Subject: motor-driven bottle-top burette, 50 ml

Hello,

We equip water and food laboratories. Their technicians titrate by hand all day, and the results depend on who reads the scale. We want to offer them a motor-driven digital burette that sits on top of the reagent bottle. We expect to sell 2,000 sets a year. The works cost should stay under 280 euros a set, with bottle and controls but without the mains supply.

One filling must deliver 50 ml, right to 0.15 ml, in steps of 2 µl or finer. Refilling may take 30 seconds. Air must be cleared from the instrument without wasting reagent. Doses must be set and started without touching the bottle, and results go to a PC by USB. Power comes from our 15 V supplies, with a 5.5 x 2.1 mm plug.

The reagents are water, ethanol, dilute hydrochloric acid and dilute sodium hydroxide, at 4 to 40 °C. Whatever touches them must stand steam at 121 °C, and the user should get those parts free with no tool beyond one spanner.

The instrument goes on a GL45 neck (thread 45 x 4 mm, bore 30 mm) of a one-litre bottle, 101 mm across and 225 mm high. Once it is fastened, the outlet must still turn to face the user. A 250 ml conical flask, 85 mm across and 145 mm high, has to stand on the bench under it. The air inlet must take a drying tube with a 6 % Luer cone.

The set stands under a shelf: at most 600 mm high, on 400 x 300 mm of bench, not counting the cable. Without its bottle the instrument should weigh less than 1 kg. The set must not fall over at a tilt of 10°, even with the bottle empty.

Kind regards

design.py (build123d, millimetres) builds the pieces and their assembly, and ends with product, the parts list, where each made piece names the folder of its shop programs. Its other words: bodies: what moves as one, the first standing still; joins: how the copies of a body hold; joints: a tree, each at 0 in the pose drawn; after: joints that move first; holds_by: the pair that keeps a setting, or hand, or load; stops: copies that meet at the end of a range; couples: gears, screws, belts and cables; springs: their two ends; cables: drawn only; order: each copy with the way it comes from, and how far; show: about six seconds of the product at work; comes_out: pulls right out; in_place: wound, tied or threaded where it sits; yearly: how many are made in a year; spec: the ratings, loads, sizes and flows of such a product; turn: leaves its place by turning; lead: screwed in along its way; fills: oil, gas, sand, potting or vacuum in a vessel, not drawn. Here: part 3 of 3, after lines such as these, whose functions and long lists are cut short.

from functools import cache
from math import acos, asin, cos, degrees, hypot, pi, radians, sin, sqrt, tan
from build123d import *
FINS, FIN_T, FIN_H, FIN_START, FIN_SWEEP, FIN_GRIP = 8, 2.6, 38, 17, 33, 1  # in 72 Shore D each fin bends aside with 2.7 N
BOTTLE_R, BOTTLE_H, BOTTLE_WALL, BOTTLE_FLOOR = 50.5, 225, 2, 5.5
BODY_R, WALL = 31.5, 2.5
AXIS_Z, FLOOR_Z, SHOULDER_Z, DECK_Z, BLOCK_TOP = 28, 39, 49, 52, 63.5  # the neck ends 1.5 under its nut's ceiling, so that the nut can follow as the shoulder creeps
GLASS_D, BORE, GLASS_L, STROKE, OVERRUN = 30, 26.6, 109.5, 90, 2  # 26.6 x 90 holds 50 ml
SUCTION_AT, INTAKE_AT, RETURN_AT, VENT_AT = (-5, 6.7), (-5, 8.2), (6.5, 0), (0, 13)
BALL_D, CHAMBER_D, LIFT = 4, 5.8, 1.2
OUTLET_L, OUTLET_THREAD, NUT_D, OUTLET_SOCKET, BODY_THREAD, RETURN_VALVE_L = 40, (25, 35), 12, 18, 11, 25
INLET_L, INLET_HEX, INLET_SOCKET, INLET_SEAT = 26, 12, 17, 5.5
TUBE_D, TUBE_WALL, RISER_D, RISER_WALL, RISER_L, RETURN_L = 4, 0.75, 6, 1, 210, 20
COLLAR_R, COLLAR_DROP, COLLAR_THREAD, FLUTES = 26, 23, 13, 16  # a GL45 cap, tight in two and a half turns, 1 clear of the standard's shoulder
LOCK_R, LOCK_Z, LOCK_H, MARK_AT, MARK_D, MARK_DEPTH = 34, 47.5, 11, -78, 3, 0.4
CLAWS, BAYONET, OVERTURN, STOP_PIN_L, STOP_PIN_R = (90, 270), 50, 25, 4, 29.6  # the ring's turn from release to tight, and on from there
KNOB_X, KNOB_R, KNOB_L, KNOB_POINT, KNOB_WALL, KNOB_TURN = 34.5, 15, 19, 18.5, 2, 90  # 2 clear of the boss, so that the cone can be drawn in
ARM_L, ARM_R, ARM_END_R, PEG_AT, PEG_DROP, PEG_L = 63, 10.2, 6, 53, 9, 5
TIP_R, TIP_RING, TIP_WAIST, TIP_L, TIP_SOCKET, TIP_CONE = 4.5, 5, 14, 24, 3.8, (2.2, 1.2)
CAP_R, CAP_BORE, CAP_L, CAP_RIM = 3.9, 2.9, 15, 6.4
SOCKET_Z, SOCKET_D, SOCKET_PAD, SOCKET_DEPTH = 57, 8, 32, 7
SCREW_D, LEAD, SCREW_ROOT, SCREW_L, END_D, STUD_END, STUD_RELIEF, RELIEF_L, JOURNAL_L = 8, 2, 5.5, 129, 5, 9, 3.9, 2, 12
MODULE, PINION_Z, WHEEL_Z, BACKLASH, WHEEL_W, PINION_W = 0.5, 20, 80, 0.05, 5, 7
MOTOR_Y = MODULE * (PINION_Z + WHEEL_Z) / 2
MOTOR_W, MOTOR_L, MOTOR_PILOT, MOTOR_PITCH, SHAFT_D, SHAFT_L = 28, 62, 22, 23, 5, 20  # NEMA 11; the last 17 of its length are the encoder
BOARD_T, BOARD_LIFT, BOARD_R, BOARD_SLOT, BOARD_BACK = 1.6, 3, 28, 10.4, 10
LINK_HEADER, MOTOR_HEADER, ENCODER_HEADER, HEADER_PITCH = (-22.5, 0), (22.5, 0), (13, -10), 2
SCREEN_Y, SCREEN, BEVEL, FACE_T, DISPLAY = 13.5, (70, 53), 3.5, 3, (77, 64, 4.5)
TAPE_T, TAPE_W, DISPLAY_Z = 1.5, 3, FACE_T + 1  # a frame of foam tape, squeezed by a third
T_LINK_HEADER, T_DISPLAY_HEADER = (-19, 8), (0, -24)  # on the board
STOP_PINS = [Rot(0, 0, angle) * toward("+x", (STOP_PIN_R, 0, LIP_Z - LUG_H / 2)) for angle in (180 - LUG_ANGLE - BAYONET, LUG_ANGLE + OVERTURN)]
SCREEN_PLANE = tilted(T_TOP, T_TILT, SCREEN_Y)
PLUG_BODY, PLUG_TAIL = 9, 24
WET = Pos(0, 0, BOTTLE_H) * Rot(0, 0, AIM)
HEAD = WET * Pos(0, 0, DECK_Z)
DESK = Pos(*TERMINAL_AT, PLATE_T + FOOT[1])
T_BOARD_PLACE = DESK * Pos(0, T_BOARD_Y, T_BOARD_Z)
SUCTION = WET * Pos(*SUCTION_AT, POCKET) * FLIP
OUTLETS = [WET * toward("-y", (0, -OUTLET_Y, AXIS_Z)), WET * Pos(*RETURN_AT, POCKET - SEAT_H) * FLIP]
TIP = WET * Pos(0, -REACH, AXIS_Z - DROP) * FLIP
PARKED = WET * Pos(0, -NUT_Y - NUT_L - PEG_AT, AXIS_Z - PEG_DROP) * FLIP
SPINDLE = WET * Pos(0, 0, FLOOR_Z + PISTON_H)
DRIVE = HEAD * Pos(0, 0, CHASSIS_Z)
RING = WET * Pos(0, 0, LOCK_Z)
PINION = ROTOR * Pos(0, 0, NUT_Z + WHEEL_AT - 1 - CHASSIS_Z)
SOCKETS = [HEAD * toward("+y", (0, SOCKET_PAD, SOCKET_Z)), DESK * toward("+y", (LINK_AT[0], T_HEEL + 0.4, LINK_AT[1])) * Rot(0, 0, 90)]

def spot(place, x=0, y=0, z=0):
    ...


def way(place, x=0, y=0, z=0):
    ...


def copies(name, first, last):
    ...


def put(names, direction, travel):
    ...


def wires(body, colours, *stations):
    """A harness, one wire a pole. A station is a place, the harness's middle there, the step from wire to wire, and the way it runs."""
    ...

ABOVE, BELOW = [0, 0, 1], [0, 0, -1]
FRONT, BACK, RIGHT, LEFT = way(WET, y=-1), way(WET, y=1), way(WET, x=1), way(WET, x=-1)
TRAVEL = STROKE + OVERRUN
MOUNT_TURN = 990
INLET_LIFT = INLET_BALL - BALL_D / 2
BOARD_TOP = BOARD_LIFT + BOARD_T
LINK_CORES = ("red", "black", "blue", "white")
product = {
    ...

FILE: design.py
    "cables": [
        {"d": 4.5, "finish": "black rubber", "through": [
            ["cable plug", spot(SOCKETS[0], 0, PLUG_TAIL, 2 + PLUG_BODY), BELOW], ["stand", [-5, 48, 240], [-0.5, 0, -1]], ["stand", [-43, 52, 194], [-1, 0.2, -1.1]],
            ["stand", [-100, 68, 123], [-0.5, 0.2, -1]], ["stand", [-114, 76, 68], [0, 0.15, -1]], ["stand", [-93, 86, 20], [1, 0.3, -0.9]], ["stand", [-40, 94, 2.3], [1, 0, 0]],
            ["stand", [115, 92, 2.3], [1, 0, 0]], ["stand", [151, 92, 12], [0.6, -0.3, 0.7]], ["stand", [161, 72, 23], [-0.1, -1, 0]], ["stand", [146, 42, 22.5], [-0.5, -1, 0]],
            ["terminal plug", spot(SOCKETS[1], 0, PLUG_TAIL, 2 + PLUG_BODY), [1, 0, 0]]]},
        *wires("head", LINK_CORES, (SOCKETS[0], (0, 0, -12), (1.2, 0, 0), FRONT), (HEAD, (0, 22, 74), (1.2, 0, 0), ABOVE), (DRIVE, (0, 44, -14), (1.2, 0, 0), ABOVE),
               (DRIVE, (0, 43.5, 6), (1.2, 0, 0), ABOVE), (DRIVE, (-11, 41.5, 16), (0, 0, 1.2), LEFT), (DRIVE, (-16.2, 32, 18), (0, 0, 1.2), FRONT),
               (DRIVE, (-17, 14, 18), (0, 0, 1.2), FRONT), (DRIVE, (*LINK_HEADER, BOARD_TOP), (0, -HEADER_PITCH, 0), BELOW)),
        *wires("head", ("black", "green", "blue", "red"), (DRIVE, (MOTOR_W / 2, MOTOR_Y - 9, 36), (0, 0, 1.2), RIGHT), (DRIVE, (*MOTOR_HEADER, BOARD_TOP), (0, -HEADER_PITCH, 0), BELOW)),
        *wires("head", ("red", "black", "white", "grey"), (DRIVE, (10, MOTOR_Y - MOTOR_W / 2, 54), (1.2, 0, 0), FRONT), (DRIVE, (*ENCODER_HEADER, BOARD_TOP), (HEADER_PITCH, 0, 0), BELOW)),
        *wires("stand", LINK_CORES, (SOCKETS[1], (0, 0, -12), (0, 1.2, 0), [0, -1, 0]), (T_BOARD_PLACE, (*T_LINK_HEADER, BOARD_T), (HEADER_PITCH, 0, 0), BELOW)),
        *wires("stand", ("red", "black", *["grey"] * 6), (DESK * SCREEN_PLANE.location, (0, 0, -DISPLAY_Z - DISPLAY[2]), (HEADER_PITCH, 0, 0), BELOW),
               (T_BOARD_PLACE, (*T_DISPLAY_HEADER, BOARD_T), (HEADER_PITCH, 0, 0), BELOW)),
    ],
    "order": [
        {"put": ["Base plate-1"]}, put("Bottle ring-1", ABOVE, 20), put("Bottle-1", ABOVE, 40),
        {"group": "head", "steps": [
            {"put": ["Chassis-1"]}, put("Guide rod-1", ABOVE, 15),
            {"group": "motor", "steps": [{"put": ["Motor-1", "Motor shaft-1"]}, put("Pinion-1", BELOW, 20), put("Set screw-1", way(PINION, x=1), 6)]},
            put("@motor", ABOVE, 25), put(copies("Motor washer", 1, 4), BELOW, 25), put(copies("Motor screw", 1, 4), BELOW, 25), put(["Bearing inner ring-2", "Bearing outer ring-2"], BELOW, 25),
            {"group": "nut", "steps": [{"put": ["Drive nut-1"]}, put(["Bearing inner ring-1", "Bearing outer ring-1"], BELOW, 10)]}, put("@nut", BELOW, 25),
            {"group": "cover", "steps": [{"put": ["Bearing cover-1"]}, put("Wave washer-1", ABOVE, 10)]}, put("@cover", BELOW, 15), put(copies("Cover screw", 1, 3), BELOW, 25), put("Driver board-1", ABOVE, 125), put(copies("Board screw", 1, 3), ABOVE, 10),
            {**put("Spindle-1", BELOW, 55), "lead": LEAD, "at": spot(SPINDLE)},
            {"group": "shoe", "steps": [{"put": ["Guide shoe-1"]}, put("Magnet-1", BELOW, 6)]}, put("@shoe", ABOVE, 115), put("Cross pin-1", RIGHT, 15),
            {"group": "piston", "steps": [{"put": ["Piston core-1"]}, put("Piston O-ring-1", BELOW, 10), put("Piston-1", BELOW, 20)]}, put("@piston", BELOW, 12),
            {"group": "back", "steps": [{"put": ["Rear shell-1"]}, put("Socket-1", BACK, 15), put("Socket nut-1", FRONT, 12), put(copies("Window pin", 1, 4), FRONT, 8)]},
            put("@back", BACK, 55), put(copies("Drive screw", 1, 2), FRONT, 35), put("Window-1", FRONT, 40), put("Front shell-1", FRONT, 40), put(copies("Case screw", 1, 4), BACK, 30),
            {**put("Lock ring-1", BELOW, 70), "turn": {"at": spot(HEAD), "axis": ABOVE, "angle": CLAWS[0]}},
            *[put(f"Stop pin-{k}", way(RING * place, z=1), 6) for k, place in enumerate(STOP_PINS, 1)]]},
        {"group": "burette", "steps": [
            {"put": ["Valve block-1"]}, put("Cylinder O-ring-1", ABOVE, 30), put("Cylinder-1", ABOVE, 30), put("Collar-1", ABOVE, 180), put("Shroud-1", ABOVE, 160), put("Cylinder nut-1", ABOVE, 100),
            put("Lock O-ring-1", ABOVE, 100), put("Vent-1", BACK, 22), {"group": "selector", "steps": [{"put": ["Valve plug-1"]}, put("Knob-1", RIGHT, 20), put("Knob pin-1", BELOW, 25)]}, put("@selector", RIGHT, 70),
            put("Plug O-ring-1", LEFT, 20), put("Plug washer-1", LEFT, 20), put("Plug nut-1", LEFT, 20), put("Side cap-1", LEFT, 12), put("Ball-3", BELOW, 40), put("Suction valve-1", BELOW, 40),
            *[step for k, body, inward_way, outward_way in ((2, "Return valve-1", ABOVE, BELOW), (1, "Outlet valve-1", BACK, FRONT)) for step in (
                {"group": f"cartridge {k}", "steps": [{"put": [body]}, *[put(f"{name}-{k}", inward_way, 20) for name in ("Valve spring", "Ball", "Valve seat")]]},
                put(f"@cartridge {k}", outward_way, 40))],
            {"group": "spout", "steps": [
                {"put": ["Elbow-1"]}, {"put": ["Discharge tube-1"], "in_place": "threaded"}, put("Tip-1", BELOW, 8),  # the tube's short leg goes through the elbow first
                put("Spout arm-1", BACK, 100), put("Union nut-1", BACK, 45), put("Ferrule-1", BACK, 30)]},
            put("@spout", FRONT, 25),
            put("Tip cap-1", BELOW, 10), put("Return tube-1", BELOW, 30), put("Suction tube-1", BELOW, 25), put("@head", ABOVE, 115)]},
        put("@burette", ABOVE, 225),
        {"group": "terminal", "steps": [
            {"put": ["Terminal base-1"]}, {"put": ["Terminal board-1"], "path": [[0, 0, 1], [0, -2, 0], [0, 0, 40]]}, put(copies("Board screw", 4, 7), ABOVE, 35),
            put("Socket-2", [0, 1, 0], 15), put("Socket nut-2", [0, -1, 0], 12),
            {"group": "lid", "steps": [{"put": ["Terminal top-1"]}, *[put(name, way(SCREEN_PLANE.location, z=-1), 20) for name in ("Display tape-1", "Display-1")]]}, put("@lid", ABOVE, 30),
            put(copies("Case screw", 5, 8), BELOW, 40), put(copies("Foot", 1, 4), BELOW, 5)]},
        put("@terminal", ABOVE, 20), put("Cable plug-2", [0, 1, 0], 10), put("Cable plug-1", BACK, 10),
    ],
    "show": [
        {"move": {"suction": INLET_LIFT}, "seconds": 0.1}, {"move": {"motor": STROKE / LEAD * 360 * WHEEL_Z / PINION_Z}, "seconds": 2, "steady": True},
        {"move": {"suction": 0, "knob": KNOB_TURN}, "seconds": 0.6}, {"move": {"return": LIFT}, "seconds": 0.1}, {"move": {"motor": 50000}, "seconds": 0.6, "steady": True},
        {"move": {"return": 0, "knob": 0}, "seconds": 0.6}, {"move": {"discharge": LIFT}, "seconds": 0.1}, {"move": {"motor": 0}, "seconds": 1.8, "steady": True},
        {"move": {"discharge": 0}, "seconds": 0.1},
    ],
    "fills": [{"in": "Bottle-1", "of": "water", "litres": 0.8}],
    "spec": {
        "volts": 15, "watts": 5, "bar": 1, "meets": ["water", "ethanol", "dilute hydrochloric acid", "dilute sodium hydroxide", "autoclave"],
        "range_c": [4, 121],  # it works to 40; only the wet end is steamed
        "mates": [["Collar-1", "GL45 cap"], ["Bottle-1", "GL45 neck"], ["Vent-1", "luer female"]],
        "wetted": ["Bottle-1", "Valve block-1", "Cylinder-1", "Cylinder O-ring-1", "Piston-1", "Valve plug-1", "Suction valve-1", "Outlet valve-1", "Return valve-1", "Ferrule-1", *copies("Valve seat", 1, 2),
                   *copies("Valve spring", 1, 2), *copies("Ball", 1, 3), "Suction tube-1", "Return tube-1", "Discharge tube-1", "Tip-1", "Tip cap-1"],
        "work": [{"drive": "motor", "by": "motor", "out": "stroke", "travel": TRAVEL, "newtons": 80, "rated": 45}],  # the motor's running torque at 0.32 A
        "loads": [{"in": "Cylinder-1", "bar": 5}],  # the motor stalled against a capped tip
        "acts": [
            {"act": "seat the bottle in the ring", "joint": "seat", "from": FIN_H + 2, "to": 0, "grip": "Bottle-1", "at": [0, -BOTTLE_R, 100], "hold": "Bottle ring-1",
             "by": [["Bottle ring-1", "Bottle-1"]], "curve": [[FIN_H + 2, 0], [25, 10], [10, 12], [0, 14]], "source": "worked"},
            {"act": "screw cap close", "joint": "mount", "from": MOUNT_TURN, "to": 0, "grip": "Collar-1", "at": spot(WET, COLLAR_R, 0, -15), "hold": "Bottle-1",
             "by": [["Collar-1", "Bottle-1"], ["Valve block-1", "Bottle-1"]], "curve": [[MOUNT_TURN, 20], [45, 40], [20, 400], [0, 1500]], "source": "worked"},
            {"act": "aim the spout", "joint": "aim", "from": 0, "to": 45, "grip": "Shroud-1", "at": spot(WET, BODY_R, 0, 5), "hold": "Collar-1",
             "by": [["Valve block-1", "Collar-1"]], "curve": [[0, 450], [3, 350], [45, 350]], "source": "worked"},
            {"act": "turn the lock ring tight", "joint": "lock", "from": BAYONET, "to": 0, "grip": "Lock ring-1", "at": spot(WET, 0, -LOCK_R, LOCK_Z + 5), "hold": "Shroud-1",
             "by": [["Lock ring-1", "Shroud-1"], ["Lock ring-1", "Rear shell-1"], "Lock O-ring-1"], "curve": [[BAYONET, 20], [18, 40], [10, 400], [2, 1200], [0, 2000]], "source": "worked"},
            {"act": "turn the lock ring to its stop", "joint": "lock", "from": 0, "to": BAYONET, "grip": "Lock ring-1", "at": spot(WET, 0, -LOCK_R, LOCK_Z + 5), "hold": "Shroud-1",
             "by": [["Lock ring-1", "Shroud-1"], ["Lock ring-1", "Rear shell-1"], "Lock O-ring-1"], "curve": [[0, 1600], [2, 1000], [10, 350], [18, 40], [BAYONET, 20]], "source": "worked"},
            {"act": "plug in the cable", "joint": "unplug", "from": SOCKET_DEPTH + 2, "to": 0, "grip": "Cable plug-1", "at": spot(SOCKETS[0], z=2 + PLUG_BODY), "hold": "Rear shell-1",
             "by": [["Cable plug-1", "Socket-1"], "snap and contacts of a bought plug"], "curve": [[SOCKET_DEPTH + 2, 0], [5, 6], [1, 20], [0, 12]], "source": "worked"},
            {"act": "push cap off its peg", "joint": "cap", "from": 0, "to": PEG_L + 3, "grip": "Tip cap-1", "at": spot(PARKED, CAP_R, 0, 9), "hold": "Spout arm-1",
             "by": [["Tip cap-1", "Spout arm-1"]], "curve": [[0, 18], [1, 14], [4, 2], [PEG_L + 3, 0]], "source": "worked"},
            *[{"act": act, "joint": "knob", "from": start, "to": end, "grip": "Knob-1", "at": spot(WET, KNOB_X + KNOB_L / 2, 0, AXIS_Z + KNOB_R), "hold": "Shroud-1",
               "by": [["Valve plug-1", "Valve block-1"], ["Plug O-ring-1", "Plug washer-1"]], "curve": [[start, 250], [(9 * start + end) / 10, 200], [(start + 29 * end) / 30, 200], [end, 290]],
               "source": "worked"} for act, start, end in (("turn the knob to return", 0, KNOB_TURN), ("turn the knob to the spout", KNOB_TURN, 0))],
        ],
        "flows": [
            {"of": "water", "bar": 0.2, "in": spot(SUCTION, z=INLET_SOCKET + RISER_L - 2), "out": spot(WET, z=FLOOR_Z + 5), "open": {"suction": 1.5, "motor": 7200}, "shut": {"suction": 0, "motor": 7200}, "bore": 1.5},
            {"of": "water", "bar": 1, "in": spot(WET, z=FLOOR_Z - 2), "out": spot(TIP, z=TIP_L - 1), "open": {"discharge": LIFT}, "shut": {"discharge": LIFT, "knob": KNOB_TURN}, "bore": 0.8},
            {"of": "water", "bar": 1, "in": spot(WET, *RETURN_AT, FLOOR_Z - 2), "out": spot(OUTLETS[1], z=OUTLET_SOCKET + RETURN_L - 2), "open": {"return": LIFT, "knob": KNOB_TURN}, "shut": {"return": LIFT, "knob": 0}, "bore": 1.5},
        ],
    },
}
